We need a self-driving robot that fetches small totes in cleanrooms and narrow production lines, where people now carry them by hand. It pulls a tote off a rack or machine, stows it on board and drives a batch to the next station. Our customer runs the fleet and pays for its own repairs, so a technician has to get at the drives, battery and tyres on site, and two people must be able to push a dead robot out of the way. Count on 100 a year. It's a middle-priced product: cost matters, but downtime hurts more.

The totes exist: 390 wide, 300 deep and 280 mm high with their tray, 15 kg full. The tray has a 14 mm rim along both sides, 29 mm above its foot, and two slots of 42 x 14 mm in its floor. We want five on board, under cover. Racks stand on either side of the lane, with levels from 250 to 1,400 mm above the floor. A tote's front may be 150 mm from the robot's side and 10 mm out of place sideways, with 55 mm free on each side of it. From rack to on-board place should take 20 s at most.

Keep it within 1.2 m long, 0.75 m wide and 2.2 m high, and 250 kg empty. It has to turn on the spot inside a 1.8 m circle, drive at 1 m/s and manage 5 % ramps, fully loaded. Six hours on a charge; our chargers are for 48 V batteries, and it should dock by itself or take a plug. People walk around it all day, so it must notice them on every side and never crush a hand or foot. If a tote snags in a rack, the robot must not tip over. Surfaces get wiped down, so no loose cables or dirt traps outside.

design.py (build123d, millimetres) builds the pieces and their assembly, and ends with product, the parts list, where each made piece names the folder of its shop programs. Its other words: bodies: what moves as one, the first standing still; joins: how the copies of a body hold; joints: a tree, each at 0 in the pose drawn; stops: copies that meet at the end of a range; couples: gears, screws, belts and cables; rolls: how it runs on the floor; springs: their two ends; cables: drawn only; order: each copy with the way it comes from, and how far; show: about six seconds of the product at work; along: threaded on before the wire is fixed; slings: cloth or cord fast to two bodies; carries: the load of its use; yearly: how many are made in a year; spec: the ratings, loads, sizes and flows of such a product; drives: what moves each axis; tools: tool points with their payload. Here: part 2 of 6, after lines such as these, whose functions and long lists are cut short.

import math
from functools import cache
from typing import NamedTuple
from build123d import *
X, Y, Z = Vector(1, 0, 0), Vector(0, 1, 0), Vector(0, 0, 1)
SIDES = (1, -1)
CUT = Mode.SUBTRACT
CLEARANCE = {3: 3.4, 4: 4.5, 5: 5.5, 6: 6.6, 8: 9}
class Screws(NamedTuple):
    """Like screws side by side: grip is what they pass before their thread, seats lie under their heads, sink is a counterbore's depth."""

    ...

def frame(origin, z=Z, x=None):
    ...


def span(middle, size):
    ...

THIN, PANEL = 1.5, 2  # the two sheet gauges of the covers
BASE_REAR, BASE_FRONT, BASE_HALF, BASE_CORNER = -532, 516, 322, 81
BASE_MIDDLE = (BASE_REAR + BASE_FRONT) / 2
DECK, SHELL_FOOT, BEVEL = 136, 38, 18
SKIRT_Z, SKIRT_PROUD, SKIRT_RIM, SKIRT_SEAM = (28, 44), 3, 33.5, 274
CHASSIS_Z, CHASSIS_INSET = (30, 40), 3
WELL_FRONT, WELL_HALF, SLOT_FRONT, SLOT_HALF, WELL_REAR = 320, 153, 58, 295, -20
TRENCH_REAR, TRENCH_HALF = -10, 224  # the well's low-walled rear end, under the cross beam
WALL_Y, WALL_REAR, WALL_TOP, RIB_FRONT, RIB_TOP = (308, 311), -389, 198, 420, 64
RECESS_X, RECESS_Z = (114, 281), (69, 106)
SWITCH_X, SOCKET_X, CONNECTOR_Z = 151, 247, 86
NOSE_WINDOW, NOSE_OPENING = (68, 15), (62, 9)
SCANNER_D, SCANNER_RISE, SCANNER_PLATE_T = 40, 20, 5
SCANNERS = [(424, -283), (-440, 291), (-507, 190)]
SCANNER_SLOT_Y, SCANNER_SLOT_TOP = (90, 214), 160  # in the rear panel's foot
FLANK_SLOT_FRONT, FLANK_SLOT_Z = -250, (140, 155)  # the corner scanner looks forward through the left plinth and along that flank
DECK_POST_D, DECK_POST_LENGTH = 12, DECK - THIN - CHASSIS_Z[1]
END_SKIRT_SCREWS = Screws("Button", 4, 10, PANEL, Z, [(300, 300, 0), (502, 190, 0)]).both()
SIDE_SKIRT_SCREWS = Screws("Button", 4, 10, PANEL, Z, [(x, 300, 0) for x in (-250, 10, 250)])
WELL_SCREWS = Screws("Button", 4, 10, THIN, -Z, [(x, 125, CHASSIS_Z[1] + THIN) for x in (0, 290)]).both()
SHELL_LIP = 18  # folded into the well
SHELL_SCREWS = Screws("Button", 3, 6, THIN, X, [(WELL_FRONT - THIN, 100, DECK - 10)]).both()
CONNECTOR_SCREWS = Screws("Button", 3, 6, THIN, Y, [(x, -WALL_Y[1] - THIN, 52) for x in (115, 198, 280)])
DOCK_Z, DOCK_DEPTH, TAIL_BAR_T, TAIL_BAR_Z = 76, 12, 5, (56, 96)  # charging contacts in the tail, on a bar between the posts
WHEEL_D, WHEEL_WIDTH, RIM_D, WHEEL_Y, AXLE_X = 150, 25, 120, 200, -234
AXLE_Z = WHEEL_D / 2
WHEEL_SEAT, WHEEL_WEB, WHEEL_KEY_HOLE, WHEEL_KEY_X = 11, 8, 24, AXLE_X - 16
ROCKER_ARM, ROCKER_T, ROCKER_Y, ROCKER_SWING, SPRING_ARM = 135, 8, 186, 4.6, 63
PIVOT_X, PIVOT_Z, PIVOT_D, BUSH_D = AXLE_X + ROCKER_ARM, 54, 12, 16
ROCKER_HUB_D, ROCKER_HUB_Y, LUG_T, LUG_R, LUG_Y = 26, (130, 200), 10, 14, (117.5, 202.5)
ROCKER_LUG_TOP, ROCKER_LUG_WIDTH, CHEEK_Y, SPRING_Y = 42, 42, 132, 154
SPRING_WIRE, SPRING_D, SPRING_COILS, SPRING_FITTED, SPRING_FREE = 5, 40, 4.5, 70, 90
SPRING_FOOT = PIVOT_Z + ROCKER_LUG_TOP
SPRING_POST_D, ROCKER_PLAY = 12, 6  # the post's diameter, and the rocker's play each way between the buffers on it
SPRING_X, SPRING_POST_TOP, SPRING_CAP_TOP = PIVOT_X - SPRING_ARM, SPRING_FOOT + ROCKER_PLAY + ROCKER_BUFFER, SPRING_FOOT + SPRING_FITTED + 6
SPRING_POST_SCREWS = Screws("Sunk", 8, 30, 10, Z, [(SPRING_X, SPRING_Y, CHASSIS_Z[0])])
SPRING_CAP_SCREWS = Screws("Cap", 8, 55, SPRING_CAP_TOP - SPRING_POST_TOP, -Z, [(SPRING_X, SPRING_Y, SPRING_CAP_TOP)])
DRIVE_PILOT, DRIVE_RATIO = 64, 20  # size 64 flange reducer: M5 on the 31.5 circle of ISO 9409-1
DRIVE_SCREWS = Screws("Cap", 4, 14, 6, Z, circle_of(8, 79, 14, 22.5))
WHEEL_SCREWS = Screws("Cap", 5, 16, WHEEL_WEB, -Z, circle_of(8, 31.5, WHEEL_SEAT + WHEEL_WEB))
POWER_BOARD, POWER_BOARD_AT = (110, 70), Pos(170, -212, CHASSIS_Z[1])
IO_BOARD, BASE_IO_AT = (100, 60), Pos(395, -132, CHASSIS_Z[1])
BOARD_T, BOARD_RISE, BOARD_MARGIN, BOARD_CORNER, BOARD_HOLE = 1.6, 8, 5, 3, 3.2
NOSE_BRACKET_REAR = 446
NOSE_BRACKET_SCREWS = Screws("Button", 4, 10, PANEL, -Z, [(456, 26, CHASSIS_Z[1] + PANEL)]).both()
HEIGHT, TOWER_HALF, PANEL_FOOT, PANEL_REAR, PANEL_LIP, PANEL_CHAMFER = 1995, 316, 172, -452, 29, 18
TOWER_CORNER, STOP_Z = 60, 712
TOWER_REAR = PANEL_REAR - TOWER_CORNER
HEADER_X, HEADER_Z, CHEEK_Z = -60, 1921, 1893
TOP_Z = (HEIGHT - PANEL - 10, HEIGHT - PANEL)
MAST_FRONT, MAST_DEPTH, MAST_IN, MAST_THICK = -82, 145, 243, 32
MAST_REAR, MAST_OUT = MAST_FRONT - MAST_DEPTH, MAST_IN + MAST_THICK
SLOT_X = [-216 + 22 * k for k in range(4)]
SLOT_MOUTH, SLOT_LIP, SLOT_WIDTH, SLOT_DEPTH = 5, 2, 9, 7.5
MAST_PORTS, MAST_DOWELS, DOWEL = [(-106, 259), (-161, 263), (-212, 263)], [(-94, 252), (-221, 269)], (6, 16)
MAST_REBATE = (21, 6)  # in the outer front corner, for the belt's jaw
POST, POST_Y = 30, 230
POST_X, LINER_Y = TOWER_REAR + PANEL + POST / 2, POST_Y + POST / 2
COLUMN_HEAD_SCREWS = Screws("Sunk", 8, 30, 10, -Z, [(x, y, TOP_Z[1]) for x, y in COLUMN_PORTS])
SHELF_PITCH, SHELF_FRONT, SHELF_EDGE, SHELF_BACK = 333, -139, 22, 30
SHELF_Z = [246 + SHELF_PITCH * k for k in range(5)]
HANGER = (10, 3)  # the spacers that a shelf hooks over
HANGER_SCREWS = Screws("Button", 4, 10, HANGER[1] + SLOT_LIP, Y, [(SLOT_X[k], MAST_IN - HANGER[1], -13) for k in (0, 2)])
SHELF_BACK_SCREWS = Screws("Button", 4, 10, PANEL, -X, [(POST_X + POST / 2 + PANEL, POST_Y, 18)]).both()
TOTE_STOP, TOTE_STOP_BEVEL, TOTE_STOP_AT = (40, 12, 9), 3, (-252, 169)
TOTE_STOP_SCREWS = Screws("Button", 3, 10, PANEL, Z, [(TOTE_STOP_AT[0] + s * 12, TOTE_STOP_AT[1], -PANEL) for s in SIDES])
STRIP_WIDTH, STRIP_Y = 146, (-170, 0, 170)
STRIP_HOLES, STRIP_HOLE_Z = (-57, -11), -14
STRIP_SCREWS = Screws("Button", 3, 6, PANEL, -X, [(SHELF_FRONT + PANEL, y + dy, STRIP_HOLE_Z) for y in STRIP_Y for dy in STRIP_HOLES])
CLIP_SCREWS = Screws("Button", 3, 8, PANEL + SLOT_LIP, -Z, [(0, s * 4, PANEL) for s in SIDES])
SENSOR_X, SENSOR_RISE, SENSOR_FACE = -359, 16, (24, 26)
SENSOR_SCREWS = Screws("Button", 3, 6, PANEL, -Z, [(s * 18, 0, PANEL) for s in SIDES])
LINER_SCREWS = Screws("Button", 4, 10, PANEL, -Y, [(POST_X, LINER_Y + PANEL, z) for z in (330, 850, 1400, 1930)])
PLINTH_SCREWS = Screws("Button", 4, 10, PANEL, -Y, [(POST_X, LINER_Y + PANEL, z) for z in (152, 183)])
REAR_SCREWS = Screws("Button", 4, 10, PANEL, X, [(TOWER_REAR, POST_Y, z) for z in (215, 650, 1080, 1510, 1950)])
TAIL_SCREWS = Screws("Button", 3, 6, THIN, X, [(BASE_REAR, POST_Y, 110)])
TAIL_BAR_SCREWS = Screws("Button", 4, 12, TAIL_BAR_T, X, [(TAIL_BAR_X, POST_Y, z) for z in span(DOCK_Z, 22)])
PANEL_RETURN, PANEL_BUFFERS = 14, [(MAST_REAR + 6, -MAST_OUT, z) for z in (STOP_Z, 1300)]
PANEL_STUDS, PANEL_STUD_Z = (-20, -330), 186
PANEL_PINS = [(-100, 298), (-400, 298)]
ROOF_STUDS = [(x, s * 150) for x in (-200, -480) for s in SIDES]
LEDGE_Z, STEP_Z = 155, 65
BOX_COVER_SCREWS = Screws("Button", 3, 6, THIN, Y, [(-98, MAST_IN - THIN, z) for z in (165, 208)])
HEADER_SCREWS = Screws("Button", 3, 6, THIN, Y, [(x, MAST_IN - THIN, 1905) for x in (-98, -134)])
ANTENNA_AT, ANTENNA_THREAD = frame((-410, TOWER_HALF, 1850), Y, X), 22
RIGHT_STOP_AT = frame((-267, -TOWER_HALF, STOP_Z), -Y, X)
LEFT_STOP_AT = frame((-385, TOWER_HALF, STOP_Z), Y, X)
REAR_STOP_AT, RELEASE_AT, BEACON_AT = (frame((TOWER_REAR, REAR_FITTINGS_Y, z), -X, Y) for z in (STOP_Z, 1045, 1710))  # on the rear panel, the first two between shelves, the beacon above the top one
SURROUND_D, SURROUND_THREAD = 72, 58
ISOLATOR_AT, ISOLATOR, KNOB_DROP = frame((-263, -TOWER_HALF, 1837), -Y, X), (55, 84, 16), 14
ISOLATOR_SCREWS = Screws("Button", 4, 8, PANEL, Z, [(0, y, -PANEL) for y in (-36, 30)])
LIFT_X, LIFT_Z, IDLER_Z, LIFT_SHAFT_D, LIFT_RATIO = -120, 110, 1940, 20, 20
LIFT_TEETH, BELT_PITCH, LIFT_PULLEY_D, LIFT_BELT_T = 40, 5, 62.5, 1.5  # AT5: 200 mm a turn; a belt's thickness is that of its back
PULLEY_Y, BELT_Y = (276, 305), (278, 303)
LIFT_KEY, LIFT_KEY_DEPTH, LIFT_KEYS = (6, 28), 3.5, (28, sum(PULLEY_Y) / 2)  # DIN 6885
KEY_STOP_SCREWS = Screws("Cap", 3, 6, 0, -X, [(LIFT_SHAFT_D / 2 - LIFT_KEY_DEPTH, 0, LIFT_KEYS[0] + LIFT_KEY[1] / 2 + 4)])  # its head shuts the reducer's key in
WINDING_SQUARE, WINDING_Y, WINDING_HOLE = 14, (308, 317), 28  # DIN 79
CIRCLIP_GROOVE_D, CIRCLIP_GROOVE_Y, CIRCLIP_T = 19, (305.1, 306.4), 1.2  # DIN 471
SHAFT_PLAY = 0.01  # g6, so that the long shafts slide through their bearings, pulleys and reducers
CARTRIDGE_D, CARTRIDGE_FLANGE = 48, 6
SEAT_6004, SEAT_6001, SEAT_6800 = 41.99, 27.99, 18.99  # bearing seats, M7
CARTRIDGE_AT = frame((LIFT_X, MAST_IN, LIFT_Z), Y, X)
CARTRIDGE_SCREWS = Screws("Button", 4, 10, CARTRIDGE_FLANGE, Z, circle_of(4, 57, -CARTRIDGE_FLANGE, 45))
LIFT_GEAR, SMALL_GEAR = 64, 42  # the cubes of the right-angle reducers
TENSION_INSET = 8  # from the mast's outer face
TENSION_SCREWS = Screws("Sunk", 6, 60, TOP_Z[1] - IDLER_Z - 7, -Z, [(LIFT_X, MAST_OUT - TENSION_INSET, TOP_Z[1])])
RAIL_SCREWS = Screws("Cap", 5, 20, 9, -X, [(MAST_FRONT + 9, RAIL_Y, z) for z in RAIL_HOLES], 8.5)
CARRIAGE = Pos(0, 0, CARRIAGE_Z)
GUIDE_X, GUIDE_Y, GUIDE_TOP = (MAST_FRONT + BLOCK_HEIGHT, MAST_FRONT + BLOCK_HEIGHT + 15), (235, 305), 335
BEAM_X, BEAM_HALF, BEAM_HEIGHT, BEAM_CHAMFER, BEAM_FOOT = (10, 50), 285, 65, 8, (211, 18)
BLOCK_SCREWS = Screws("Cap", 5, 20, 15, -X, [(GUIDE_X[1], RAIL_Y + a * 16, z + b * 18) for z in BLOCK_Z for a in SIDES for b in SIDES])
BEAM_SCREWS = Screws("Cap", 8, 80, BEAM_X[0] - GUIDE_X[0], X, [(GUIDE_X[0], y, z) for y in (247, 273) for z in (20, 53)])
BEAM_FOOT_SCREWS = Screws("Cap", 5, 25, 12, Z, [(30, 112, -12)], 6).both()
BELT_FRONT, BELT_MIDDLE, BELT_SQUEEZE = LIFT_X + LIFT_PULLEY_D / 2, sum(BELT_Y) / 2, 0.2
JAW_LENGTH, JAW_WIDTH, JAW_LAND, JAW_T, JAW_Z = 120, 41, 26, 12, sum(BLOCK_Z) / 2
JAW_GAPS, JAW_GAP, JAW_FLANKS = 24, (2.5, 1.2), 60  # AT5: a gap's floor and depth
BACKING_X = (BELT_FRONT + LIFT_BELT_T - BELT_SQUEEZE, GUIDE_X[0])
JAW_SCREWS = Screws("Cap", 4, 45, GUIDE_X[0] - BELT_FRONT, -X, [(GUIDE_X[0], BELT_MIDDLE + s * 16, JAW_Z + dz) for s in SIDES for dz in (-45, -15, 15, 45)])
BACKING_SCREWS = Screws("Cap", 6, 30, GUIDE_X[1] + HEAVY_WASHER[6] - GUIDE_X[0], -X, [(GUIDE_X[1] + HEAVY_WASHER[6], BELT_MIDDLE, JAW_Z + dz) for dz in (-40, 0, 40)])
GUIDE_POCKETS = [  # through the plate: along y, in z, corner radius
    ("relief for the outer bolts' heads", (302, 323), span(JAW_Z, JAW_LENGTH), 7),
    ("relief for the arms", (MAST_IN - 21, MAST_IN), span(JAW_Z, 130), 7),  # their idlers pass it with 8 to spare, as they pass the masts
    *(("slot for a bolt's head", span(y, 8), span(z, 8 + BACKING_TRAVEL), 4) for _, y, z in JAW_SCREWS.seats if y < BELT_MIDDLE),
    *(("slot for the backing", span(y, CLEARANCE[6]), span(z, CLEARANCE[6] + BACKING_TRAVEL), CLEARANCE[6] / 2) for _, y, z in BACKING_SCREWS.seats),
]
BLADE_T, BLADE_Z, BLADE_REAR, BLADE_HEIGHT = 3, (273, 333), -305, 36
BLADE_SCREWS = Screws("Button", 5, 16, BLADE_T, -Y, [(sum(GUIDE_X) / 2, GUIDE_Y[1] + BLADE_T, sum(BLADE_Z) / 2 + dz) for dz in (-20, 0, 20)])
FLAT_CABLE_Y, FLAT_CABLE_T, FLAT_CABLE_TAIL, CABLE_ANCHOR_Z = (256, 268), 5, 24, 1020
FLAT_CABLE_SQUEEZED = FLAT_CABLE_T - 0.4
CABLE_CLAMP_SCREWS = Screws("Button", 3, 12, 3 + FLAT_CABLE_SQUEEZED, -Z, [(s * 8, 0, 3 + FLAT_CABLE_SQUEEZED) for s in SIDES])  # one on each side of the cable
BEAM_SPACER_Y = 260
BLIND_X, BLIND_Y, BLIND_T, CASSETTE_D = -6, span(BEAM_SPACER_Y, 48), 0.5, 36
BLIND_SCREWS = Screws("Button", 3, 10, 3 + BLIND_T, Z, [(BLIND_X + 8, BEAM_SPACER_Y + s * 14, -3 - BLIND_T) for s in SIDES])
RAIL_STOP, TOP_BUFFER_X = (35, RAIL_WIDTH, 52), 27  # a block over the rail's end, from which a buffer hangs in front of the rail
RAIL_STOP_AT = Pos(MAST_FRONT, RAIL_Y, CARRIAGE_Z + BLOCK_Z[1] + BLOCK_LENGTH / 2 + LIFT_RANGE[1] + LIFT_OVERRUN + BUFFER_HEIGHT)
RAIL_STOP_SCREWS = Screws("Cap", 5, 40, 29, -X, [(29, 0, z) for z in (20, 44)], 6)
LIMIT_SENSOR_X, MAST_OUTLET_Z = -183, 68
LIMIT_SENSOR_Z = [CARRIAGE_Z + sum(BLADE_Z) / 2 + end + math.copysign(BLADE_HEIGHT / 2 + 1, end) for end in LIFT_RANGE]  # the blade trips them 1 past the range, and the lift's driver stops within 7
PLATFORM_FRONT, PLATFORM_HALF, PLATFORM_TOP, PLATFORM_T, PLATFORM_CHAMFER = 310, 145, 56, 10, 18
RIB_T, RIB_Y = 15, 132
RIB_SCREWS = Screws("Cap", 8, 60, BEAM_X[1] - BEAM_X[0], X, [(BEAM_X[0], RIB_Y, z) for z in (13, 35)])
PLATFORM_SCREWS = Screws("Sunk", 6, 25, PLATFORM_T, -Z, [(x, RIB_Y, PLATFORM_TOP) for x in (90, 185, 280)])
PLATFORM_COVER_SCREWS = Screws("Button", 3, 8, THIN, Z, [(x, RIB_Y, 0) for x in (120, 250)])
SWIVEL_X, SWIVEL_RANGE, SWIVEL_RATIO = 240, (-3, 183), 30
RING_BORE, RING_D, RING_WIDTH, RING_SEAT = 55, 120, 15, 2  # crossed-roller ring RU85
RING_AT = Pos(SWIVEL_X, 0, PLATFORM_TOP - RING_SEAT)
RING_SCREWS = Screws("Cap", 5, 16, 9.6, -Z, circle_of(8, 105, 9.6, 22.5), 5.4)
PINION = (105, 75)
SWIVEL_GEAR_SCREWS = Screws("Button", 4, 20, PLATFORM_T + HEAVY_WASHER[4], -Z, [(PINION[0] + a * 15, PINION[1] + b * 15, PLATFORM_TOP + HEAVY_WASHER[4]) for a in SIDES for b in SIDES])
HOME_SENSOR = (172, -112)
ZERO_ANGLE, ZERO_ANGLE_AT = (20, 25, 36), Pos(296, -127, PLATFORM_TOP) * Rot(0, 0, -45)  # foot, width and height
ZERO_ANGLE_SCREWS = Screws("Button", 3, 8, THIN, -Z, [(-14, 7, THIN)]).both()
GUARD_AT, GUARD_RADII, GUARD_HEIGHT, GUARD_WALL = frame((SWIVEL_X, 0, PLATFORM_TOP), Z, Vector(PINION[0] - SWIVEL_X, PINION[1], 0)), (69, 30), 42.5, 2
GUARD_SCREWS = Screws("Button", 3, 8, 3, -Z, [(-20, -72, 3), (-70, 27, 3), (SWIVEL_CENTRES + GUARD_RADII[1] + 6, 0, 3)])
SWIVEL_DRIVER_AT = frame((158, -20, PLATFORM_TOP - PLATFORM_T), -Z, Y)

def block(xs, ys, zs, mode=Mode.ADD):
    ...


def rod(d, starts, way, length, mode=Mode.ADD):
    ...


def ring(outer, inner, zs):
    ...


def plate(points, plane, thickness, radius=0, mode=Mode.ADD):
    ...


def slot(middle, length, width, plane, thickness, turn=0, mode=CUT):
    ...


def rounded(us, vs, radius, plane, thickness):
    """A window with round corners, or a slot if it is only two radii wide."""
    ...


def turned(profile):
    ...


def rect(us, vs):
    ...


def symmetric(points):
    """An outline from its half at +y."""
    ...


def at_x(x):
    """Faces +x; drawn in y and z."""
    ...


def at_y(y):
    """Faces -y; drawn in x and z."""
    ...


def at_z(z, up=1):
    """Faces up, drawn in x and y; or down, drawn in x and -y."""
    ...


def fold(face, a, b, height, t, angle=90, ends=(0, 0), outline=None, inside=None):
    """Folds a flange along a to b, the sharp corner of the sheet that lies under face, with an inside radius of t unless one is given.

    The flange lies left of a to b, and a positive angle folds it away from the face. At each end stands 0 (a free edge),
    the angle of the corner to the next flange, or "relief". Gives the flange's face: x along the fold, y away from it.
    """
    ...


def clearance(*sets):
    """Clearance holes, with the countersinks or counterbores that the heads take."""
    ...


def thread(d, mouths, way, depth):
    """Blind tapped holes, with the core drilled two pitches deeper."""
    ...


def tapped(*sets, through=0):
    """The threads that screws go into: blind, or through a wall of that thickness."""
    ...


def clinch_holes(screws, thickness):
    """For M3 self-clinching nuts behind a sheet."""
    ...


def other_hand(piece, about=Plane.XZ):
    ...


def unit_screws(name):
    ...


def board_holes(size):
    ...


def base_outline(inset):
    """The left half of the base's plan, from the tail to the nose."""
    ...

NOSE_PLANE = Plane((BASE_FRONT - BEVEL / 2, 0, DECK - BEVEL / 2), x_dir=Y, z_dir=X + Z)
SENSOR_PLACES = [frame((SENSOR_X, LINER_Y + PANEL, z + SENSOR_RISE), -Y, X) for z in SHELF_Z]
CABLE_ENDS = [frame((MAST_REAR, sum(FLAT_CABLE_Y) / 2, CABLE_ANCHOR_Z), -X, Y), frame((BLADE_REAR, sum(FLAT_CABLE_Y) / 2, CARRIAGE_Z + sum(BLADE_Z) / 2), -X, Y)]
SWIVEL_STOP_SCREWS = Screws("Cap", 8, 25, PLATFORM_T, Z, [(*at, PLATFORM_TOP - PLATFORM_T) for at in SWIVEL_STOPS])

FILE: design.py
ROCKER_LUG = span(SPRING_ARM, ROCKER_LUG_WIDTH)  # behind the pivot
ROCKER_ROOT = [(0, -10), (0, 10)]  # where plate and cheek sit on the hub


@cache
def make_left_rocker():
    """About its pivot. The gearmotor sits in its ring, and the spring stands on its folded lug."""
    face, axle, ring_r, back = Plane((0, ROCKER_T, 0), x_dir=-X, z_dir=Y), (ROCKER_ARM, AXLE_Z - PIVOT_Z), 46, 20
    notch = ROCKER_ARM - ring_r - ROCKER_LUG[1]
    with BuildPart() as p:
        with BuildSketch(face) as outline:
            Polygon(*ROCKER_ROOT, (ROCKER_LUG[0], back), (ROCKER_LUG[0], ROCKER_LUG_TOP), (ROCKER_LUG[1], ROCKER_LUG_TOP), (ROCKER_LUG[1], back - notch), (ROCKER_ARM, back - notch),
                    (ROCKER_ARM, axle[1] - ring_r), (74, -19), (58, -7), align=None)
            with Locations(axle):
                Circle(ring_r)
                Circle(DRIVE_PILOT / 2 + 0.1, mode=CUT)
            Circle(ROCKER_HUB_D / 2 + 0.1, mode=CUT)
            fillet([v for v in outline.vertices() if abs(v.Y - back + notch) < 0.01 and v.X < ROCKER_ARM - DRIVE_PILOT / 2 - 1], 2)
        extrude(outline.sketch, amount=-ROCKER_T, dir=Y)
        fold(face, (ROCKER_LUG[0], ROCKER_LUG_TOP), (ROCKER_LUG[1], ROCKER_LUG_TOP), ROCKER_Y + ROCKER_T - CHEEK_Y, ROCKER_T, inside=1.5 * ROCKER_T)
        slot([(-SPRING_ARM, SPRING_Y - ROCKER_Y)], 20, 14, at_z(ROCKER_LUG_TOP), -ROCKER_T)
        tapped(DRIVE_SCREWS.moved(frame((-axle[0], -20, axle[1]), Y, X)), through=ROCKER_T)
    return p.part


def make_right_rocker():
    return other_hand(make_left_rocker())


def make_rocker_cheek():
    """Welded from the hub to the lug's free end, so that the spring does not twist the rocker."""
    under = ROCKER_LUG_TOP - ROCKER_T
    with BuildPart() as p:
        with BuildSketch(Plane((0, 0, 0), x_dir=-X, z_dir=Y)) as outline:
            Polygon(*ROCKER_ROOT, (ROCKER_LUG[0], under), (ROCKER_LUG[1], under), (ROCKER_LUG[1], under - 14), (ROCKER_LUG[0], -4), align=None)
            Circle(ROCKER_HUB_D / 2 + 0.1, mode=CUT)
        extrude(outline.sketch, amount=ROCKER_T)
    return p.part


def make_rocker_hub():
    length, r, bore = ROCKER_HUB_Y[1] - ROCKER_HUB_Y[0], ROCKER_HUB_D / 2, BUSH_D / 2
    with BuildPart() as p:
        turned([(bore, 0.5), (bore + 0.5, 0), (r - 0.5, 0), (r, 0.5), (r, length - 0.5), (r - 0.5, length), (bore + 0.5, length), (bore, length - 0.5)])
    return p.part


PIVOT_PIN_LENGTH, PIVOT_PIN_D = LUG_Y[1] + LUG_T - LUG_Y[0], PIVOT_D - 0.05  # plated, it runs with 0.06 in the pressed bushes


def make_pivot_pin():
    """Draws out toward the robot's middle, by a screw in its end."""
    r = PIVOT_PIN_D / 2
    with BuildPart() as p:
        turned([(0, 0), (r - 0.5, 0), (r, 0.5), (r, PIVOT_PIN_LENGTH - 0.8), (r - 0.8, PIVOT_PIN_LENGTH), (0, PIVOT_PIN_LENGTH)])
        thread(6, [(0, 0, 0)], Z, 12)
    return p.part


def make_spring_post():
    """Carries a buffer on each side of the rocker's lug, and the spring's cap."""
    r, length, at = SPRING_POST_D / 2, SPRING_POST_TOP - CHASSIS_Z[1], Pos(SPRING_X, SPRING_Y, CHASSIS_Z[1])
    with BuildPart() as p:
        turned([(0, 0), (r - 0.5, 0), (r, 0.5), (r, length - 0.5), (r - 0.5, length), (0, length)])
        tapped(SPRING_POST_SCREWS.within(at), SPRING_CAP_SCREWS.within(at))
    return p.part


def make_spring_cap():
    """Bears the spring under its flange; its spigot centres the spring, and backs the upper buffer."""
    seat, top, r, spigot, bore = SPRING_FOOT + SPRING_FITTED - SPRING_POST_TOP, SPRING_CAP_SCREWS.grip, SPRING_D / 2 - 0.5, SPRING_D / 2 - SPRING_WIRE - 1, CLEARANCE[8] / 2
    with BuildPart() as p:
        turned([(bore, 0), (spigot - 1, 0), (spigot, 1), (spigot, seat), (r, seat), (r, top - 0.5), (r - 0.5, top), (bore, top)])
    return p.part


def make_rocker_spring():
    with BuildPart() as p:
        ring(SPRING_D, SPRING_D - 2 * SPRING_WIRE, (0, SPRING_FITTED))
    return p.part


def make_wheel_hub():
    """Dished, so that the reducer's output bearing lies under the tyre, whose band is bonded on with retaining compound."""
    r, seat, face = RIM_D / 2 - 0.03, WHEEL_SEAT, WHEEL_SEAT + WHEEL_WEB
    with BuildPart() as p:
        turned([(7, seat), (20, seat), (20, seat - 1.5), (20.5, seat - 2), (50, seat - 2), (50, 0), (r - 1, 0), (r, 1), (r, WHEEL_WIDTH - 1), (r - 1, WHEEL_WIDTH), (50, WHEEL_WIDTH), (50, face), (7, face)])
        clearance(WHEEL_SCREWS)
    return p.part


def make_deck_post():
    r = DECK_POST_D / 2
    with BuildPart() as p:
        turned([(0, 0), (r - 0.5, 0), (r, 0.5), (r, DECK_POST_LENGTH - 0.5), (r - 0.5, DECK_POST_LENGTH), (0, DECK_POST_LENGTH)])
        thread(4, [(0, 0, 0)], Z, 12)
    return p.part


SHELL_INNER = WALL_Y[1] + 1


@cache
def make_base_shell():
    """Open at the rear: with two screws out, it lifts from the skirt and draws off forward, and the electrics lie open."""
    deck, drop = at_z(DECK), DECK - SHELL_FOOT
    _, rear, front, _ = base_outline(0)
    nose, lip = (BASE_FRONT - BEVEL, BASE_HALF - BASE_CORNER + BEVEL), WELL_FRONT - THIN
    corner, slope, gap = math.dist(front, nose), BEVEL * math.sqrt(2), 0.85
    flip = lambda point: (point[0], -point[1])
    with BuildPart() as p:
        plate(symmetric([(lip, WELL_HALF), (SLOT_FRONT, WELL_HALF), (SLOT_FRONT, SLOT_HALF), (-3, SLOT_HALF), (-3, SHELL_INNER), (rear[0] + 4.7, SHELL_INNER), (rear[0] + 0.5, BASE_HALF), front, nose]), deck, -THIN)
        for a, b in ((rear, front), (flip(front), flip(rear))):
            fold(deck, a, b, drop, THIN, ends=(45, 45))
        fold(deck, (lip, -120), (lip, 120), SHELL_LIP, THIN, ends=("relief", "relief"))
        cheek = [(gap, 0), (gap, drop), (corner + slope - gap, drop), (corner + slope - gap, BEVEL + 0.6), (corner + 0.6, 3), (corner - 2.4, 3)]
        fold(deck, front, nose, drop, THIN, ends=(45, 45), outline=cheek)
        fold(deck, flip(nose), flip(front), drop, THIN, ends=(45, 45), outline=[(corner - u, v) for u, v in cheek])
        width, low = 2 * nose[1], BEVEL + 2.2
        bevel = fold(deck, nose, flip(nose), slope, THIN, 45, ends=(90, 90), outline=[(3, 0), (low, slope - 1.3), (low, slope), (width - low, slope), (width - low, slope - 1.3), (width - 3, 0)])
        fold(bevel, (low, slope), (width - low, slope), drop - BEVEL, THIN, 45, outline=rect((gap - 2.2, width - 2 * low + 2.2 - gap), (0, drop - BEVEL)))
        slot([(0, 0)], *NOSE_OPENING, NOSE_PLANE, -THIN)
        block(RECESS_X, (-BASE_HALF, -BASE_HALF + THIN), RECESS_Z, CUT)
        rod(SCANNER_D + 2, [(*SCANNERS[0], DECK)], -Z, THIN, CUT)
        rod(WINDING_HOLE, [(LIFT_X, BASE_HALF, LIFT_Z)], -Y, THIN, CUT)
        clearance(SHELL_SCREWS)
    return p.part


def make_tail_cover():
    """Lifts over the scanners and comes off rearward; with the tail bar off too, the battery slides out"""
    deck, front, inner = at_z(DECK), WALL_REAR - PANEL - 1, LINER_Y + PANEL + 0.5
    tail, rear, *_ = base_outline(0)
    edge = [(rear[0], -rear[1]), (tail[0], -tail[1]), tail, rear]
    with BuildPart() as p:
        plate(symmetric([tail, (rear[0] - 0.4, rear[1] - 0.4), (rear[0] + 3.7, SHELL_INNER - 0.5), (front, SHELL_INNER - 0.5), (front, inner), (TOWER_REAR + 1, inner)]), deck, -THIN)
        for a, b in zip(edge, edge[1:]):
            fold(deck, a, b, DECK - SHELL_FOOT, THIN, ends=(45, 45))
        block((BASE_REAR, BASE_REAR + THIN), span(0, 100), span(DOCK_Z, 30), CUT)
        rod(SCANNER_D + 2, [(*at, DECK) for at in SCANNERS[1:]], -Z, THIN, CUT)
        block((rear[0] + 3.7, SCANNERS[1][0] + SCANNER_D / 2 + 1), (SCANNERS[1][1], SHELL_INNER + 1), (DECK - THIN, DECK), CUT)
        rod(12, [(POST_X, s * (LINER_Y - 1), DECK) for s in SIDES], -Z, THIN, CUT)  # past the plinth's screws
        clearance(TAIL_SCREWS.both())
    return p.part


def make_end_skirt():
    under, rise = at_z(0, -1), SKIRT_Z[1] - SKIRT_Z[0]
    outer, inner = ([(SKIRT_SEAM + 0.5, BASE_HALF - inset), *((x - BASE_MIDDLE, y) for x, y in base_outline(inset)[2:])] for inset in (-SKIRT_PROUD, SKIRT_RIM - SKIRT_PROUD))
    edge = symmetric(outer)
    with BuildPart() as p:
        plate([*edge, *reversed(symmetric(inner))], under, -PANEL)
        for k, (a, b) in enumerate(zip(edge, edge[1:])):
            fold(under, a, b, rise, PANEL, ends=(45 * (k > 0), 45 * (k < 4)))
        clearance(END_SKIRT_SCREWS)
    return p.part


def make_side_skirt():
    under, edge, half = at_z(0, -1), BASE_HALF + SKIRT_PROUD, SKIRT_SEAM - 0.5
    with BuildPart() as p:
        plate(rect((-half, half), (-edge, SKIRT_RIM - edge)), under, -PANEL)
        fold(under, (half, -edge), (-half, -edge), SKIRT_Z[1] - SKIRT_Z[0], PANEL)
        clearance(SIDE_SKIRT_SCREWS)
    return p.part


def make_well_tray():
    """Lines the well that the platform sinks into."""
    under, half, front, rise = at_z(CHASSIS_Z[1], -1), WELL_HALF + THIN, WELL_FRONT + THIN, DECK - THIN - 0.5 - CHASSIS_Z[1]
    rear, step, wide, low = TRENCH_REAR - THIN, SLOT_FRONT - 2 * THIN, TRENCH_HALF + THIN, STEP_Z - CHASSIS_Z[1]
    with BuildPart() as p:
        plate(symmetric([(rear, wide), (step, wide), (step, half), (front, half)]), under, -THIN)
        fold(under, (step, -wide), (rear, -wide), low, THIN, ends=(0, 90))
        fold(under, (rear, -wide), (rear, wide), low, THIN, ends=(90, 90))
        fold(under, (rear, wide), (step, wide), low, THIN, ends=(90, 0))
        fold(under, (SLOT_FRONT - THIN, half), (front, half), rise, THIN, ends=("relief", 90))
        fold(under, (front, half), (front, -half), rise - THIN, THIN, ends=(90, 90))
        fold(under, (front, -half), (SLOT_FRONT - THIN, -half), rise, THIN, ends=(90, "relief"))
        clearance(WELL_SCREWS)
        clinch_holes(SHELL_SCREWS, THIN)
    return p.part


def make_connector_plate():
    face = at_y(-WALL_Y[1])
    with BuildPart() as p:
        plate(rect((RECESS_X[0] - 12, RECESS_X[1] + 12), (CHASSIS_Z[1] + 4, RECESS_Z[1] + 14)), face, THIN, 3)
        for x, d in ((SWITCH_X, 22), (SOCKET_X, 24)):
            rod(d + 0.3, [(x, -WALL_Y[1], CONNECTOR_Z)], -Y, THIN, CUT)
        clearance(CONNECTOR_SCREWS)
    return p.part


def make_nose_window():
    with BuildPart() as p:
        slot([(0, 0)], *NOSE_WINDOW, Plane.XY, PANEL, mode=Mode.ADD)
    return p.part


NOSE_CAMERA_AT = Location(NOSE_PLANE.offset(-30))
NOSE_CAMERA_SCREWS = Screws("Button", 3, 6, PANEL, Z, [(s * 22, 0, -PANEL) for s in SIDES])


def make_nose_bracket():
    """Holds the depth camera square behind the window in the bevel."""
    under, x0, x1 = at_z(CHASSIS_Z[1], -1), NOSE_BRACKET_REAR, NOSE_CAMERA_AT.position.X + 13
    rise = NOSE_CAMERA_AT.position.Z - 13 - CHASSIS_Z[1]
    with BuildPart() as p:
        plate(rect((x0, x1), span(0, 80)), under, -PANEL)
        leg = fold(under, (x1, 40), (x1, -40), rise, PANEL)
        fold(leg, (0, rise), (80, rise), 32, PANEL, 45)
        clearance(NOSE_BRACKET_SCREWS, NOSE_CAMERA_SCREWS.moved(NOSE_CAMERA_AT))
    return p.part


def make_board(size):
    with BuildPart() as p:
        with BuildSketch():
            RectangleRounded(*size, BOARD_CORNER)
            with Locations(*board_holes(size)):
                Circle(BOARD_HOLE / 2, mode=CUT)
        extrude(amount=BOARD_T)
    return p.part


def make_power_board():
    return make_board(POWER_BOARD)


def make_io_board():
    return make_board(IO_BOARD)


# ================================================================ tower


def mast_section():
    """The extrusion's outline and its voids, from its front inner corner."""
    slots = [x - MAST_FRONT for x in SLOT_X]
    inner = [(0, 0), (-9.5, 0), (-9.5, 2), (-12.5, 2), (-12.5, 0)]
    for u in reversed(slots):
        half = [(SLOT_MOUTH / 2, 0), (SLOT_MOUTH / 2, SLOT_LIP), (SLOT_WIDTH / 2, SLOT_LIP), (SLOT_WIDTH / 2, SLOT_DEPTH)]
        inner += [(u + a, w) for a, w in half] + [(u - a, w) for a, w in reversed(half)]
    groove = LINER_Y - MAST_IN
    rear = [(-MAST_DEPTH, 0), (-MAST_DEPTH, groove - 0.2), (4 - MAST_DEPTH, groove - 0.2), (4 - MAST_DEPTH, groove + PANEL + 0.2), (-MAST_DEPTH, groove + PANEL + 0.2), (-MAST_DEPTH, MAST_THICK)]
    outer = [(-MAST_REBATE[0], MAST_THICK), (-MAST_REBATE[0], MAST_THICK - MAST_REBATE[1]), (0, MAST_THICK - MAST_REBATE[1])]
    voids = [[(-31, 4), (-31, 28), (-72, 28), (-72, 11), (-60, 11), (-60, 4)], rect((-123, -86), (11, 28))]
    return inner + rear + outer, voids


MAST_AT = Pos(MAST_FRONT, MAST_IN, CHASSIS_Z[1])
COLUMN_LENGTH = TOP_Z[0] - CHASSIS_Z[1]
PORT_D, PORT_THREAD = 6.8, 23


@cache
def make_plain_mast():
    outline, voids = mast_section()
    ports = [(x - MAST_FRONT, y - MAST_IN) for x, y in MAST_PORTS]
    with BuildPart() as p:
        plate(outline, Plane.XY, COLUMN_LENGTH)
        for void in voids:
            plate(void, Plane.XY, COLUMN_LENGTH, mode=CUT)
        rod(PORT_D, [(*at, 0) for at in ports], Z, COLUMN_LENGTH, CUT)
        for z, way in ((0, Z), (COLUMN_LENGTH, -Z)):
            rod(8, [(*at, z) for at in ports], way, PORT_THREAD, CUT)
        rod(DOWEL[0], [(x - MAST_FRONT, y - MAST_IN, 0) for x, y in MAST_DOWELS], Z, DOWEL[1] / 2 + 2, CUT)
        for d, z in ((CARTRIDGE_D, LIFT_Z), (20, IDLER_Z)):
            rod(d, [(LIFT_X - MAST_FRONT, 0, z - CHASSIS_Z[1])], Y, MAST_THICK, CUT)
        tapped(*(s.within(MAST_AT) for s in (RAIL_SCREWS, RAIL_STOP_SCREWS.moved(RAIL_STOP_AT), BOX_COVER_SCREWS, HEADER_SCREWS, CARTRIDGE_SCREWS.moved(CARTRIDGE_AT))))
    return p.part


def make_left_mast():
    """Also carries the flat cable's anchor and the limit sensors, whose leads run down inside it."""
    with BuildPart() as p:
        add(make_plain_mast())
        tapped(CABLE_CLAMP_SCREWS.moved(CABLE_ENDS[0]).within(MAST_AT))
        rod(12, [(LIMIT_SENSOR_X - MAST_FRONT, MAST_THICK, z - CHASSIS_Z[1]) for z in LIMIT_SENSOR_Z], -Y, 4, CUT)
        rod(10, [(LIMIT_SENSOR_X - MAST_FRONT, MAST_THICK, MAST_OUTLET_Z - CHASSIS_Z[1])], -Y, 4, CUT)
    return p.part


def make_right_mast():
    """Also carries the buffers that back the panel behind the stop button."""
    with BuildPart() as p:
        add(other_hand(make_plain_mast()))
        thread(4, [(x - MAST_FRONT, -MAST_THICK, z - CHASSIS_Z[1]) for x, _, z in PANEL_BUFFERS], Y, 9.4)
    return p.part


POST_AT = Pos(POST_X, POST_Y, CHASSIS_Z[1])


def post_section():
    return rect(span(0, POST), span(0, POST)), [rect((a * 6, a * 12.5), (b * 6, b * 12.5)) for a in SIDES for b in SIDES]


@cache
def make_left_post():
    outline, voids = post_section()
    wall = (POST - PORT_D) / 2
    shelves = [SHELF_BACK_SCREWS._replace(seats=SHELF_BACK_SCREWS.seats[:1]).moved(Pos(0, 0, z)) for z in SHELF_Z]
    with BuildPart() as p:
        plate(outline, Plane.XY, COLUMN_LENGTH)
        for void in voids:
            plate(void, Plane.XY, COLUMN_LENGTH, mode=CUT)
        rod(PORT_D, [(0, 0, 0)], Z, COLUMN_LENGTH, CUT)
        for z, way in ((0, Z), (COLUMN_LENGTH, -Z)):
            rod(8, [(0, 0, z)], way, PORT_THREAD, CUT)
        tapped(*(s.within(POST_AT) for s in (LINER_SCREWS, PLINTH_SCREWS, REAR_SCREWS, TAIL_BAR_SCREWS, *shelves)), through=wall + 2)
        thread(TAIL_SCREWS.d, [(-POST / 2, 0, z) for _, _, z in TAIL_SCREWS.within(POST_AT).seats], X, 7)
    return p.part


def make_right_post():
    return other_hand(make_left_post())

def make_top_plate():
    thick, half, under = TOP_Z[1] - TOP_Z[0], TOWER_HALF - 5, at_z(TOP_Z[0])
    with BuildPart() as p:
        plate(symmetric([(TOWER_REAR + 3, half - TOWER_CORNER + 3), (PANEL_REAR, half), (HEADER_X - 5, half)]), under, thick, 3)
        for ys in ((-215, -15), (15, 215)):
            plate(rect((-455, -225), ys), under, thick, 20, CUT)
        clearance(COLUMN_HEAD_SCREWS.both(), TENSION_SCREWS.both())
        rod(4.5, [(x, y, TOP_Z[0]) for x, y in [*ROOF_STUDS, *symmetric(PANEL_PINS)]], Z, thick, CUT)
    return p.part


@cache
def make_plain_panel():
    """Hangs on two pins in the top plate and two studs in the plinth, so that no screw shows."""
    face, depth, wing = Plane((0, TOWER_HALF, 0), x_dir=-X, z_dir=Y), -PANEL_REAR, TOWER_CORNER * math.sqrt(2)
    corners = [(0, PANEL_FOOT), (0, HEIGHT - PANEL_CHAMFER), (PANEL_CHAMFER, HEIGHT), (depth, HEIGHT), (depth, PANEL_FOOT)]
    with BuildPart() as p:
        plate(corners, face, -PANEL)
        lip, *_ = [fold(face, a, b, PANEL_LIP, PANEL, ends=ends) for a, b, ends in zip(corners, corners[1:4], ((0, 45), (45, 45), (45, 90)))]
        fold(lip, (WALL_TOP + 5 - PANEL_FOOT, PANEL_LIP), (HEADER_Z - PANEL_FOOT, PANEL_LIP), PANEL_RETURN, PANEL, ends=("relief", "relief"))
        fold(face, corners[3], corners[4], wing, PANEL, 45, ends=(90, 0), outline=rect((PANEL + 0.3, HEIGHT - PANEL_FOOT), (0, wing)))
        rod(4, [(x, TOWER_HALF, PANEL_STUD_Z) for x in PANEL_STUDS], -Y, PANEL, CUT)
        rod(4, [(x, y, HEIGHT) for x, y in PANEL_PINS], -Z, PANEL, CUT)
    return p.part


def make_left_panel():
    with BuildPart() as p:
        add(make_plain_panel())
        rod(ANTENNA_THREAD + 0.3, [ANTENNA_AT.position], -Y, PANEL, CUT)
        rod(SURROUND_THREAD + 0.5, [LEFT_STOP_AT.position], -Y, PANEL, CUT)
    return p.part


def make_right_panel():
    with BuildPart() as p:
        add(other_hand(make_plain_panel()))
        rod(SURROUND_THREAD + 0.5, [RIGHT_STOP_AT.position], Y, PANEL, CUT)
        rod(30, [(ISOLATOR_AT * Pos(0, -KNOB_DROP + 8)).position], Y, PANEL, CUT)
        clearance(ISOLATOR_SCREWS.moved(ISOLATOR_AT))
    return p.part


def make_rear_panel():
    """Service panel"""
    face, half = at_x(TOWER_REAR + PANEL), TOWER_HALF - TOWER_CORNER - PANEL
    with BuildPart() as p:
        plate(rect((-half, half), (DECK + 1, HEIGHT - PANEL - 0.3)), face, -PANEL, 2)
        slot([(y, z) for y in (-120, -40, 40, 120) for z in (170, 185, 200, 1940, 1955)], 60, 5, face, -PANEL)
        plate(rect(SCANNER_SLOT_Y, (DECK - 10, SCANNER_SLOT_TOP)), face, -PANEL, 2, CUT)
        rod(SURROUND_THREAD + 0.5, [REAR_STOP_AT.position], X, PANEL, CUT)
        rod(22.3, [RELEASE_AT.position, BEACON_AT.position], X, PANEL, CUT)
        clearance(REAR_SCREWS.both())
    return p.part


def make_tower_roof():
    top, half = at_z(HEIGHT), TOWER_HALF - PANEL_LIP - 0.5
    with BuildPart() as p:
        plate(symmetric([(TOWER_REAR, TOWER_HALF - TOWER_CORNER), (PANEL_REAR - 2, TOWER_HALF - 2), (PANEL_REAR - 2, half), (HEADER_X, half)]), top, -PANEL)
        fold(top, (HEADER_X, half), (HEADER_X, -half), HEIGHT - HEADER_Z, PANEL)
        rod(4, [(x, y, HEIGHT) for x, y in ROOF_STUDS], -Z, PANEL, CUT)
    return p.part


def make_header():
    """Closes the roof from below, over the tower's mouth."""
    top, rear = at_z(HEADER_Z + THIN), -180
    with BuildPart() as p:
        plate(rect((rear, HEADER_X - PANEL - 0.5), (-MAST_IN, MAST_IN)), top, -THIN)
        for s in SIDES:
            block((MAST_FRONT, HEADER_X), (s * (MAST_IN - 9), s * MAST_IN), (HEADER_Z, HEADER_Z + THIN), CUT)
        for a, b in (((rear, MAST_IN), (MAST_FRONT, MAST_IN)), ((MAST_FRONT, -MAST_IN), (rear, -MAST_IN))):
            fold(top, a, b, HEADER_Z + THIN - CHEEK_Z, THIN)
        clearance(HEADER_SCREWS, HEADER_SCREWS.mirrored())
    return p.part


@cache
def make_right_liner():
    """Its front edge sits in the mast's groove."""
    with BuildPart() as p:
        plate(rect((POST_X - POST / 2 + 1, MAST_REAR + 3), (WALL_TOP + 2, TOP_Z[0] - 1)), at_y(-LINER_Y), PANEL, 2)
        clearance(LINER_SCREWS.mirrored())
    return p.part


def make_left_liner():
    with BuildPart() as p:
        add(other_hand(make_right_liner()))
        for at in SENSOR_PLACES:
            plate(rect(span(0, SENSOR_FACE[0] + 0.6), span(0, SENSOR_FACE[1] + 0.6)), Plane(at), PANEL, mode=CUT)
            clearance(SENSOR_SCREWS.moved(at))
    return p.part


PLINTH_Z = (DECK + 1, WALL_TOP)


def make_plinth_corner():
    """Sets the plinth back at a rear corner, where a scanner looks out; on the right it stands upside down, with its notch behind the side panel."""
    face, (z0, z1), rear = at_y(LINER_Y), span(0, PLINTH_Z[1] - PLINTH_Z[0]), POST_X - POST / 2 + 1
    with BuildPart() as p:
        plate(rect((rear, WALL_REAR - 0.5), (z0, z1)), face, -PANEL)
        fold(face, (WALL_REAR - 0.5, z1), (WALL_REAR - 0.5, z0), WALL_Y[1] - LINER_Y, PANEL)
        block((rear, WALL_REAR), (SCANNERS[1][1] - 3, WALL_Y[1]), (z0, FLANK_SLOT_Z[1] - sum(PLINTH_Z) / 2), CUT)
        clearance(PLINTH_SCREWS.moved(Pos(0, 0, -sum(PLINTH_Z) / 2)))
    return p.part


def make_shelf():
    """About the tower's axis, at the height of its top. Its width is folded +0/-0.5. It hooks over four hangers, and lifts off with its two back screws out: the lowest is the lid over fuse, terminals and drive units."""
    top, rear, half = at_z(0), POST_X + POST / 2 + PANEL, MAST_IN
    with BuildPart() as p:
        plate(rect((rear, SHELF_FRONT), (-half, half)), top, -PANEL)
        fold(top, (rear, half), (SHELF_FRONT, half), SHELF_EDGE, PANEL, ends=(90, 90))
        fold(top, (SHELF_FRONT, half), (SHELF_FRONT, -half), SHELF_EDGE, PANEL, ends=(90, 90))
        fold(top, (SHELF_FRONT, -half), (rear, -half), SHELF_EDGE, PANEL, ends=(90, 90))
        fold(top, (rear, -half + 6), (rear, half - 6), SHELF_BACK, PANEL, -90)
        for y in (half, PANEL - half):
            slot([(x, z - HANGER[0]) for x, _, z in HANGER_SCREWS.seats], 3 * HANGER[0], HANGER[0] + 0.4, at_y(y), PANEL, 90)
        rod(10, [(SPRING_X, s * SPRING_Y, 0) for s in SIDES], -Z, PANEL, CUT)  # for the key to the springs' caps
        clearance(SHELF_BACK_SCREWS, TOTE_STOP_SCREWS.both())
        clinch_holes(STRIP_SCREWS, PANEL)
    return p.part


def make_tote_stop():
    """Two stand in slots in a tray's floor, so that a tote cannot slide on its shelf; the arms lift it over them."""
    with BuildPart() as p:
        block(span(0, TOTE_STOP[0]), span(0, TOTE_STOP[1]), (0, TOTE_STOP[2]))
        chamfer(p.edges().group_by(Axis.Z)[-1], TOTE_STOP_BEVEL)
        tapped(TOTE_STOP_SCREWS.within(Pos(*TOTE_STOP_AT, 0)), through=TOTE_STOP[2])
    return p.part


def make_shelf_strip():
    """Set in its slots, flush with the shelf."""
    half = STRIP_WIDTH / 2
    with BuildPart() as p:
        plate([(-half, 0), (half, 0), (half, -8), (half - 14, -8), (half - 14, -12), (half, -12), (half, -22), (2, -22), (-2, -26), (-half, -26)], at_x(0), PANEL)
        slot([(y, STRIP_HOLE_Z) for y in STRIP_HOLES], 9, 3.4, at_x(0), PANEL, 90)
        slot([(5, -8)], 7, 3.4, at_x(0), PANEL, 90)
    return p.part


def make_slot_clip():
    """A small plate on a nut in the mast's slot."""
    with BuildPart() as p:
        plate(rect((-5, 20), span(0, 16)), Plane.XY, PANEL, 1)
        clearance(CLIP_SCREWS)
    return p.part


def make_box_cover():
    """Steps down from the lowest shelf into the well, over the lift's shaft and reducer."""
    top, half, front = SHELF_Z[0] - 27, MAST_IN, SHELF_FRONT + THIN
    face, inset = at_x(front), 13
    width = 2 * (half - THIN - 1.5)
    with BuildPart() as p:
        plate(rect((-half + THIN, half - THIN), (LEDGE_Z, top)), face, -THIN)
        ledge = fold(face, (width / 2, LEDGE_Z), (-width / 2, LEDGE_Z), MAST_FRONT - front, THIN, -90)
        riser = fold(ledge, (0, MAST_FRONT - front), (width, MAST_FRONT - front), LEDGE_Z - STEP_Z, THIN)
        plate(rect((0, width), (LEDGE_Z - STEP_Z - 5, LEDGE_Z)), riser, -THIN, mode=CUT)
        plate(rect((inset, width - inset), (LEDGE_Z - STEP_Z - 5, LEDGE_Z - STEP_Z)), riser, -THIN)
        step = fold(riser, (inset, LEDGE_Z - STEP_Z), (width - inset, LEDGE_Z - STEP_Z), WELL_REAR - 1 - MAST_FRONT, THIN, -90)
        fold(step, (0, WELL_REAR - 1 - MAST_FRONT), (width - 2 * inset, WELL_REAR - 1 - MAST_FRONT), STEP_Z - CHASSIS_Z[1], THIN)
        for a, b in (((THIN - half, LEDGE_Z + 3), (THIN - half, top)), ((half - THIN, top), (half - THIN, LEDGE_Z + 3))):
            fold(face, a, b, MAST_FRONT - front, THIN, -90)
        clearance(BOX_COVER_SCREWS, BOX_COVER_SCREWS.mirrored())
    return p.part


# ================================================================ lift

LIFT_SHAFT_ENDS = (-PULLEY_Y[1] - 0.5, WINDING_Y[1])  # the end washer seats on the shaft, and puts no thrust on its bearings
LIFT_KEYWAYS = [sorted((s * (at - LIFT_KEY[1] / 2), s * (at + LIFT_KEY[1] / 2 + run_out))) for s, at, run_out in ((-1, LIFT_KEYS[1], 8), (1, LIFT_KEYS[0], 32), (1, LIFT_KEYS[1], 20))]


def lift_shaft_section():
    r, (right, left), (z0, z1) = (LIFT_SHAFT_D - SHAFT_PLAY) / 2, LIFT_SHAFT_ENDS, CIRCLIP_GROOVE_Y
    return [(0, right), (r - 1, right), (r, right + 1), (r, z0), (CIRCLIP_GROOVE_D / 2, z0), (CIRCLIP_GROOVE_D / 2, z1), (r, z1), (r, left - 1), (r - 1, left), (0, left)]


def make_lift_shaft():
    """Keyed for the reducer in its middle and for a pulley at each end. A washer holds the right pulley on, and a circlip the left."""
    with BuildPart() as p:
        turned(lift_shaft_section())
        with Locations((0, 0, sum(WINDING_Y) / 2)):
            with PolarLocations(WINDING_SQUARE, 4):
                Box(WINDING_SQUARE, LIFT_SHAFT_D, WINDING_Y[1] - WINDING_Y[0], mode=CUT)
        for start, end in LIFT_KEYWAYS:
            slot([(0, (start + end) / 2)], end - start, LIFT_KEY[0], at_x(LIFT_SHAFT_D / 2), -LIFT_KEY_DEPTH, 90)
        tapped(KEY_STOP_SCREWS)
        thread(6, [(0, 0, LIFT_SHAFT_ENDS[0])], Z, 16)
    return p.part


def make_bearing_cartridge():
    """Passes through both walls of a mast, and takes a 6004 bearing next to the pulley."""
    r, seat, back = CARTRIDGE_D / 2 - 0.03, SEAT_6004 / 2, -CARTRIDGE_FLANGE
    with BuildPart() as p:
        turned([(18, back), (33, back), (33.5, back + 0.5), (33.5, 0), (r, 0), (r, MAST_THICK - 0.8), (r - 0.8, MAST_THICK), (seat + 0.5, MAST_THICK), (seat, MAST_THICK - 0.5), (seat, MAST_THICK - 13), (18, MAST_THICK - 13)])
        clearance(CARTRIDGE_SCREWS)
    return p.part


def make_lift_gear_foot():
    with BuildPart() as p:
        block(span(0, LIFT_GEAR), span(0, 16), (0, LIFT_Z - LIFT_GEAR / 2 - CHASSIS_Z[1]))
        rod(CLEARANCE[6], [(s * 24, 0, 0) for s in SIDES], Z, 40, CUT)
    return p.part


IDLER_SEAT = PULLEY_Y[0] + 1.5 - MAST_OUT  # where the first bearing stands on the axle
IDLER_AXLE_END = IDLER_SEAT + 25.8
IDLER_JOURNAL_D = 11.97  # plated, it is a g6 seat for the 6001 bearings, which slide on and are clamped by the screw in its end


def make_rail_stop():
    with BuildPart() as p:
        block((0, RAIL_STOP[0]), span(0, RAIL_STOP[1]), (0, RAIL_STOP[2]))
        clearance(RAIL_STOP_SCREWS)
        thread(6, [(TOP_BUFFER_X, 0, 0)], Z, 11)
    return p.part


def make_idler_axle():
    """The screw from the top plate draws it up in the mast's wide hole to tension the belt; then its nut clamps it."""
    end, r = IDLER_AXLE_END, IDLER_JOURNAL_D / 2
    with BuildPart() as p:
        turned([(0, -MAST_THICK - 15), (5, -MAST_THICK - 15), (6, -MAST_THICK - 14), (6, -MAST_THICK + 3), (7, -MAST_THICK + 4), (7, 0), (16, 0), (16, IDLER_SEAT - 0.5), (8.5, IDLER_SEAT - 0.5), (8.5, IDLER_SEAT),
                (r, IDLER_SEAT), (r, end - 0.5), (r - 0.5, end), (0, end)])
        thread(8, [(0, 0, end)], -Z, 15)
        rod(6, [(0, -8, -TENSION_INSET)], Y, 16, CUT)
    return p.part


def make_lift_idler():
    """Runs on two 6001 bearings, one from each side of a land."""
    r, seat, width = LIFT_PULLEY_D / 2, SEAT_6001 / 2, PULLEY_Y[1] - PULLEY_Y[0]
    with BuildPart() as p:
        turned([(17, 0), (r + 3, 0), (r + 3, 1.5), (r, 1.5), (r, width - 1.5), (r + 3, width - 1.5), (r + 3, width), (seat + 0.5, width), (seat, width - 0.5), (seat, width - 9.5), (12, width - 9.5),
                (12, 9.5), (seat, 9.5), (seat, 2), (seat + 0.5, 1.5), (17, 1.5)])
    return p.part


@cache
def make_left_guide_plate():
    with BuildPart() as p:
        block(GUIDE_X, GUIDE_Y, (0, GUIDE_TOP))
        for _, ys, zs, radius in GUIDE_POCKETS:
            rounded(ys, zs, radius, at_x(GUIDE_X[0]), GUIDE_X[1] - GUIDE_X[0])
        clearance(BLOCK_SCREWS, BEAM_SCREWS)
        tapped(BLADE_SCREWS)
    return p.part


def make_right_guide_plate():
    return other_hand(make_left_guide_plate())


def make_beam_spacer():
    at = Pos(0, BEAM_SPACER_Y, 0)
    with BuildPart() as p:
        block((GUIDE_X[1], BEAM_X[0]), span(0, 50), (0, BEAM_HEIGHT))
        clearance(BEAM_SCREWS.within(at))
        tapped(BLIND_SCREWS.within(at))
    return p.part


def make_cross_beam():
    with BuildPart() as p:
        block(BEAM_X, (-BEAM_HALF, BEAM_HALF), (0, BEAM_HEIGHT))
        chamfer(p.edges().filter_by(Axis.Z).group_by(Axis.X)[-1], BEAM_CHAMFER)
        tapped(BEAM_SCREWS.both(), BEAM_FOOT_SCREWS)
        clearance(RIB_SCREWS.both())
        rod(24, [(BEAM_X[0], y, 24) for y in (-80, -40, 0, 40, 80)], X, BEAM_X[1] - BEAM_X[0], CUT)
    return p.part


def make_beam_foot():
    half, drop = BEAM_FOOT
    with BuildPart() as p:
        block(BEAM_X, (-half, half), (-drop, 0))
        clearance(BEAM_FOOT_SCREWS)
    return p.part


def make_cable_blade():
    """Reaches behind the left mast to carry the flat cable and pass the limit sensors."""
    face, (z0, z1) = Plane((0, GUIDE_Y[1] + BLADE_T, 0), x_dir=-X, z_dir=Y), span(sum(BLADE_Z) / 2, BLADE_HEIGHT)
    with BuildPart() as p:
        plate([(-GUIDE_X[1], BLADE_Z[0]), (-GUIDE_X[1], BLADE_Z[1]), (110, BLADE_Z[1]), (140, z1), (-BLADE_REAR, z1), (-BLADE_REAR, z0), (140, z0), (110, BLADE_Z[0])], face, -BLADE_T)
        fold(face, (-BLADE_REAR, z1), (-BLADE_REAR, z0), GUIDE_Y[1] + BLADE_T - FLAT_CABLE_Y[0] + 6, BLADE_T)
        clearance(BLADE_SCREWS)
        rod(4, [(x, GUIDE_Y[1], z1 - 6) for x in (-260, -210, -160)], Y, BLADE_T, CUT)  # for cable ties
        tapped(CABLE_CLAMP_SCREWS.moved(CABLE_ENDS[1]).within(CARRIAGE), through=BLADE_T)
    return p.part


JAW_AT, BACKING_AT = (frame((x, BELT_MIDDLE, JAW_Z), X, Z) for x in (BELT_FRONT, BACKING_X[1]))


def tooth_gaps(count, pitch, size, flanks, plane, width):
    """A row along the plane's x, sunk below its y = 0; size is a gap's floor and depth."""
    floor, depth = size
    mouth = floor + 2 * depth * math.tan(math.radians(flanks / 2))
    with BuildSketch(plane) as gaps:
        with GridLocations(pitch, 0, count, 1):
            Polygon((-mouth / 2, 0), (-floor / 2, -depth), (floor / 2, -depth), (mouth / 2, 0), align=None)
    extrude(gaps.sketch, amount=width, dir=plane.z_dir, mode=CUT)


def make_belt_jaw():
    """Its toothed land, on z = 0, stands between the bolts."""
    with BuildPart() as p:
        block(span(0, JAW_LENGTH), span(0, JAW_WIDTH), (-JAW_T, -JAW_GAP[1]))
        block(span(0, JAW_LENGTH), span(0, JAW_LAND), (-JAW_GAP[1], 0))
        tooth_gaps(JAW_GAPS, BELT_PITCH, JAW_GAP, JAW_FLANKS, at_y(JAW_WIDTH / 2), JAW_WIDTH)
        tapped(JAW_SCREWS.within(JAW_AT), through=JAW_T)
    return p.part


def make_belt_backing():
    """From the guide plate, on z = 0, to the belt's back."""
    with BuildPart() as p:
        block(span(0, JAW_LENGTH), span(0, JAW_WIDTH), (BACKING_X[0] - BACKING_X[1], 0))
        clearance(JAW_SCREWS.within(BACKING_AT))
        tapped(BACKING_SCREWS.within(BACKING_AT))
    return p.part


def make_cable_clamp():
    with BuildPart() as p:
        plate(rect(span(0, 26), span(0, 24)), at_z(FLAT_CABLE_SQUEEZED), 3, 2)
        clearance(CABLE_CLAMP_SCREWS)
    return p.part


def make_blind_clamp():
    with BuildPart() as p:
        plate(rect(span(0, 12), span(0, BLIND_Y[1] - BLIND_Y[0])), Plane.XY, 3, 2)
        rod(CLEARANCE[3], [(0, s * 14, 0) for s in SIDES], Z, 3, CUT)
    return p.part


PLATFORM_PLATE_FRONT, RIB_TOP_Z = PLATFORM_FRONT - THIN - 0.5, PLATFORM_TOP - PLATFORM_T
RIB_OUTLINE = [(BEAM_X[1], THIN), (BEAM_X[1], RIB_TOP_Z), (PLATFORM_PLATE_FRONT - 2, RIB_TOP_Z), (PLATFORM_PLATE_FRONT - 2, PLATFORM_CHAMFER + 2), (PLATFORM_FRONT - PLATFORM_CHAMFER - 2, THIN)]


def make_platform_rib():
    """Stands on the beam's face; drawn about its own middle plane."""
    at = Pos(0, RIB_Y, 0)
    with BuildPart() as p:
        plate(RIB_OUTLINE, at_y(RIB_T / 2), RIB_T)
        tapped(*(s.within(at) for s in (RIB_SCREWS, PLATFORM_SCREWS, PLATFORM_COVER_SCREWS)))
    return p.part


def make_platform_plate():
    under, half = at_z(PLATFORM_TOP - PLATFORM_T), PLATFORM_HALF - THIN
    with BuildPart() as p:
        plate(rect((BEAM_X[1], PLATFORM_PLATE_FRONT), (-half, half)), under, PLATFORM_T, 2)
        rod(RING_D, [RING_AT.position], Z, RING_SEAT, CUT)
        rod(88, [(SWIVEL_X, 0, PLATFORM_TOP)], -Z, PLATFORM_T, CUT)
        rod(26.2, [(*PINION, PLATFORM_TOP)], -Z, PLATFORM_T, CUT)
        rod(6, SWIVEL_GEAR_SCREWS.seats, -Z, SWIVEL_GEAR_SCREWS.grip, CUT)  # the reducer shifts by 1 each way to tension the belt
        clearance(PLATFORM_SCREWS.both(), SWIVEL_STOP_SCREWS)
        tapped(RING_SCREWS.moved(RING_AT), GUARD_SCREWS.moved(GUARD_AT), ZERO_ANGLE_SCREWS.moved(ZERO_ANGLE_AT), unit_screws("Small driver").moved(SWIVEL_DRIVER_AT), through=PLATFORM_T)
        rod(12, [(*HOME_SENSOR, PLATFORM_TOP)], -Z, PLATFORM_T, CUT)
    return p.part


def make_zeroing_angle():
    """On the platform's corner: a gauge laid against it sets the picker square when the swivel's encoder is zeroed."""
    under, (foot, width, height) = at_z(0, -1), ZERO_ANGLE
    with BuildPart() as p:
        plate(rect((-foot, 0), span(0, width)), under, -THIN)
        fold(under, (0, width / 2), (0, -width / 2), height, THIN)
        clearance(ZERO_ANGLE_SCREWS)
    return p.part


def make_platform_cover():
    under, rear, knee, slope = at_z(0, -1), BEAM_X[1] + 0.5, PLATFORM_FRONT - PLATFORM_CHAMFER, PLATFORM_CHAMFER * math.sqrt(2)
    length, width = knee - rear, 2 * (PLATFORM_HALF - THIN - 0.2)
    side = [(0, 0), (0, PLATFORM_TOP), (length + PLATFORM_CHAMFER, PLATFORM_TOP), (length + PLATFORM_CHAMFER, PLATFORM_CHAMFER), (length + 3, 3)]
    with BuildPart() as p:
        plate(rect((rear, knee), (-PLATFORM_HALF, PLATFORM_HALF)), under, -THIN)
        fold(under, (rear, PLATFORM_HALF), (knee, PLATFORM_HALF), PLATFORM_TOP, THIN, ends=(0, 90), outline=side)
        fold(under, (knee, -PLATFORM_HALF), (rear, -PLATFORM_HALF), PLATFORM_TOP, THIN, ends=(90, 0), outline=[(length - u, v) for u, v in side])
        bevel = fold(under, (knee, width / 2 - 2.8), (knee, 2.8 - width / 2), slope, THIN, 45, outline=rect((-2.8, width - 2.8), (0, slope)))
        fold(bevel, (-2.8, slope), (width - 2.8, slope), PLATFORM_TOP - PLATFORM_CHAMFER, THIN, 45)
        clearance(PLATFORM_COVER_SCREWS.both())
    return p.part
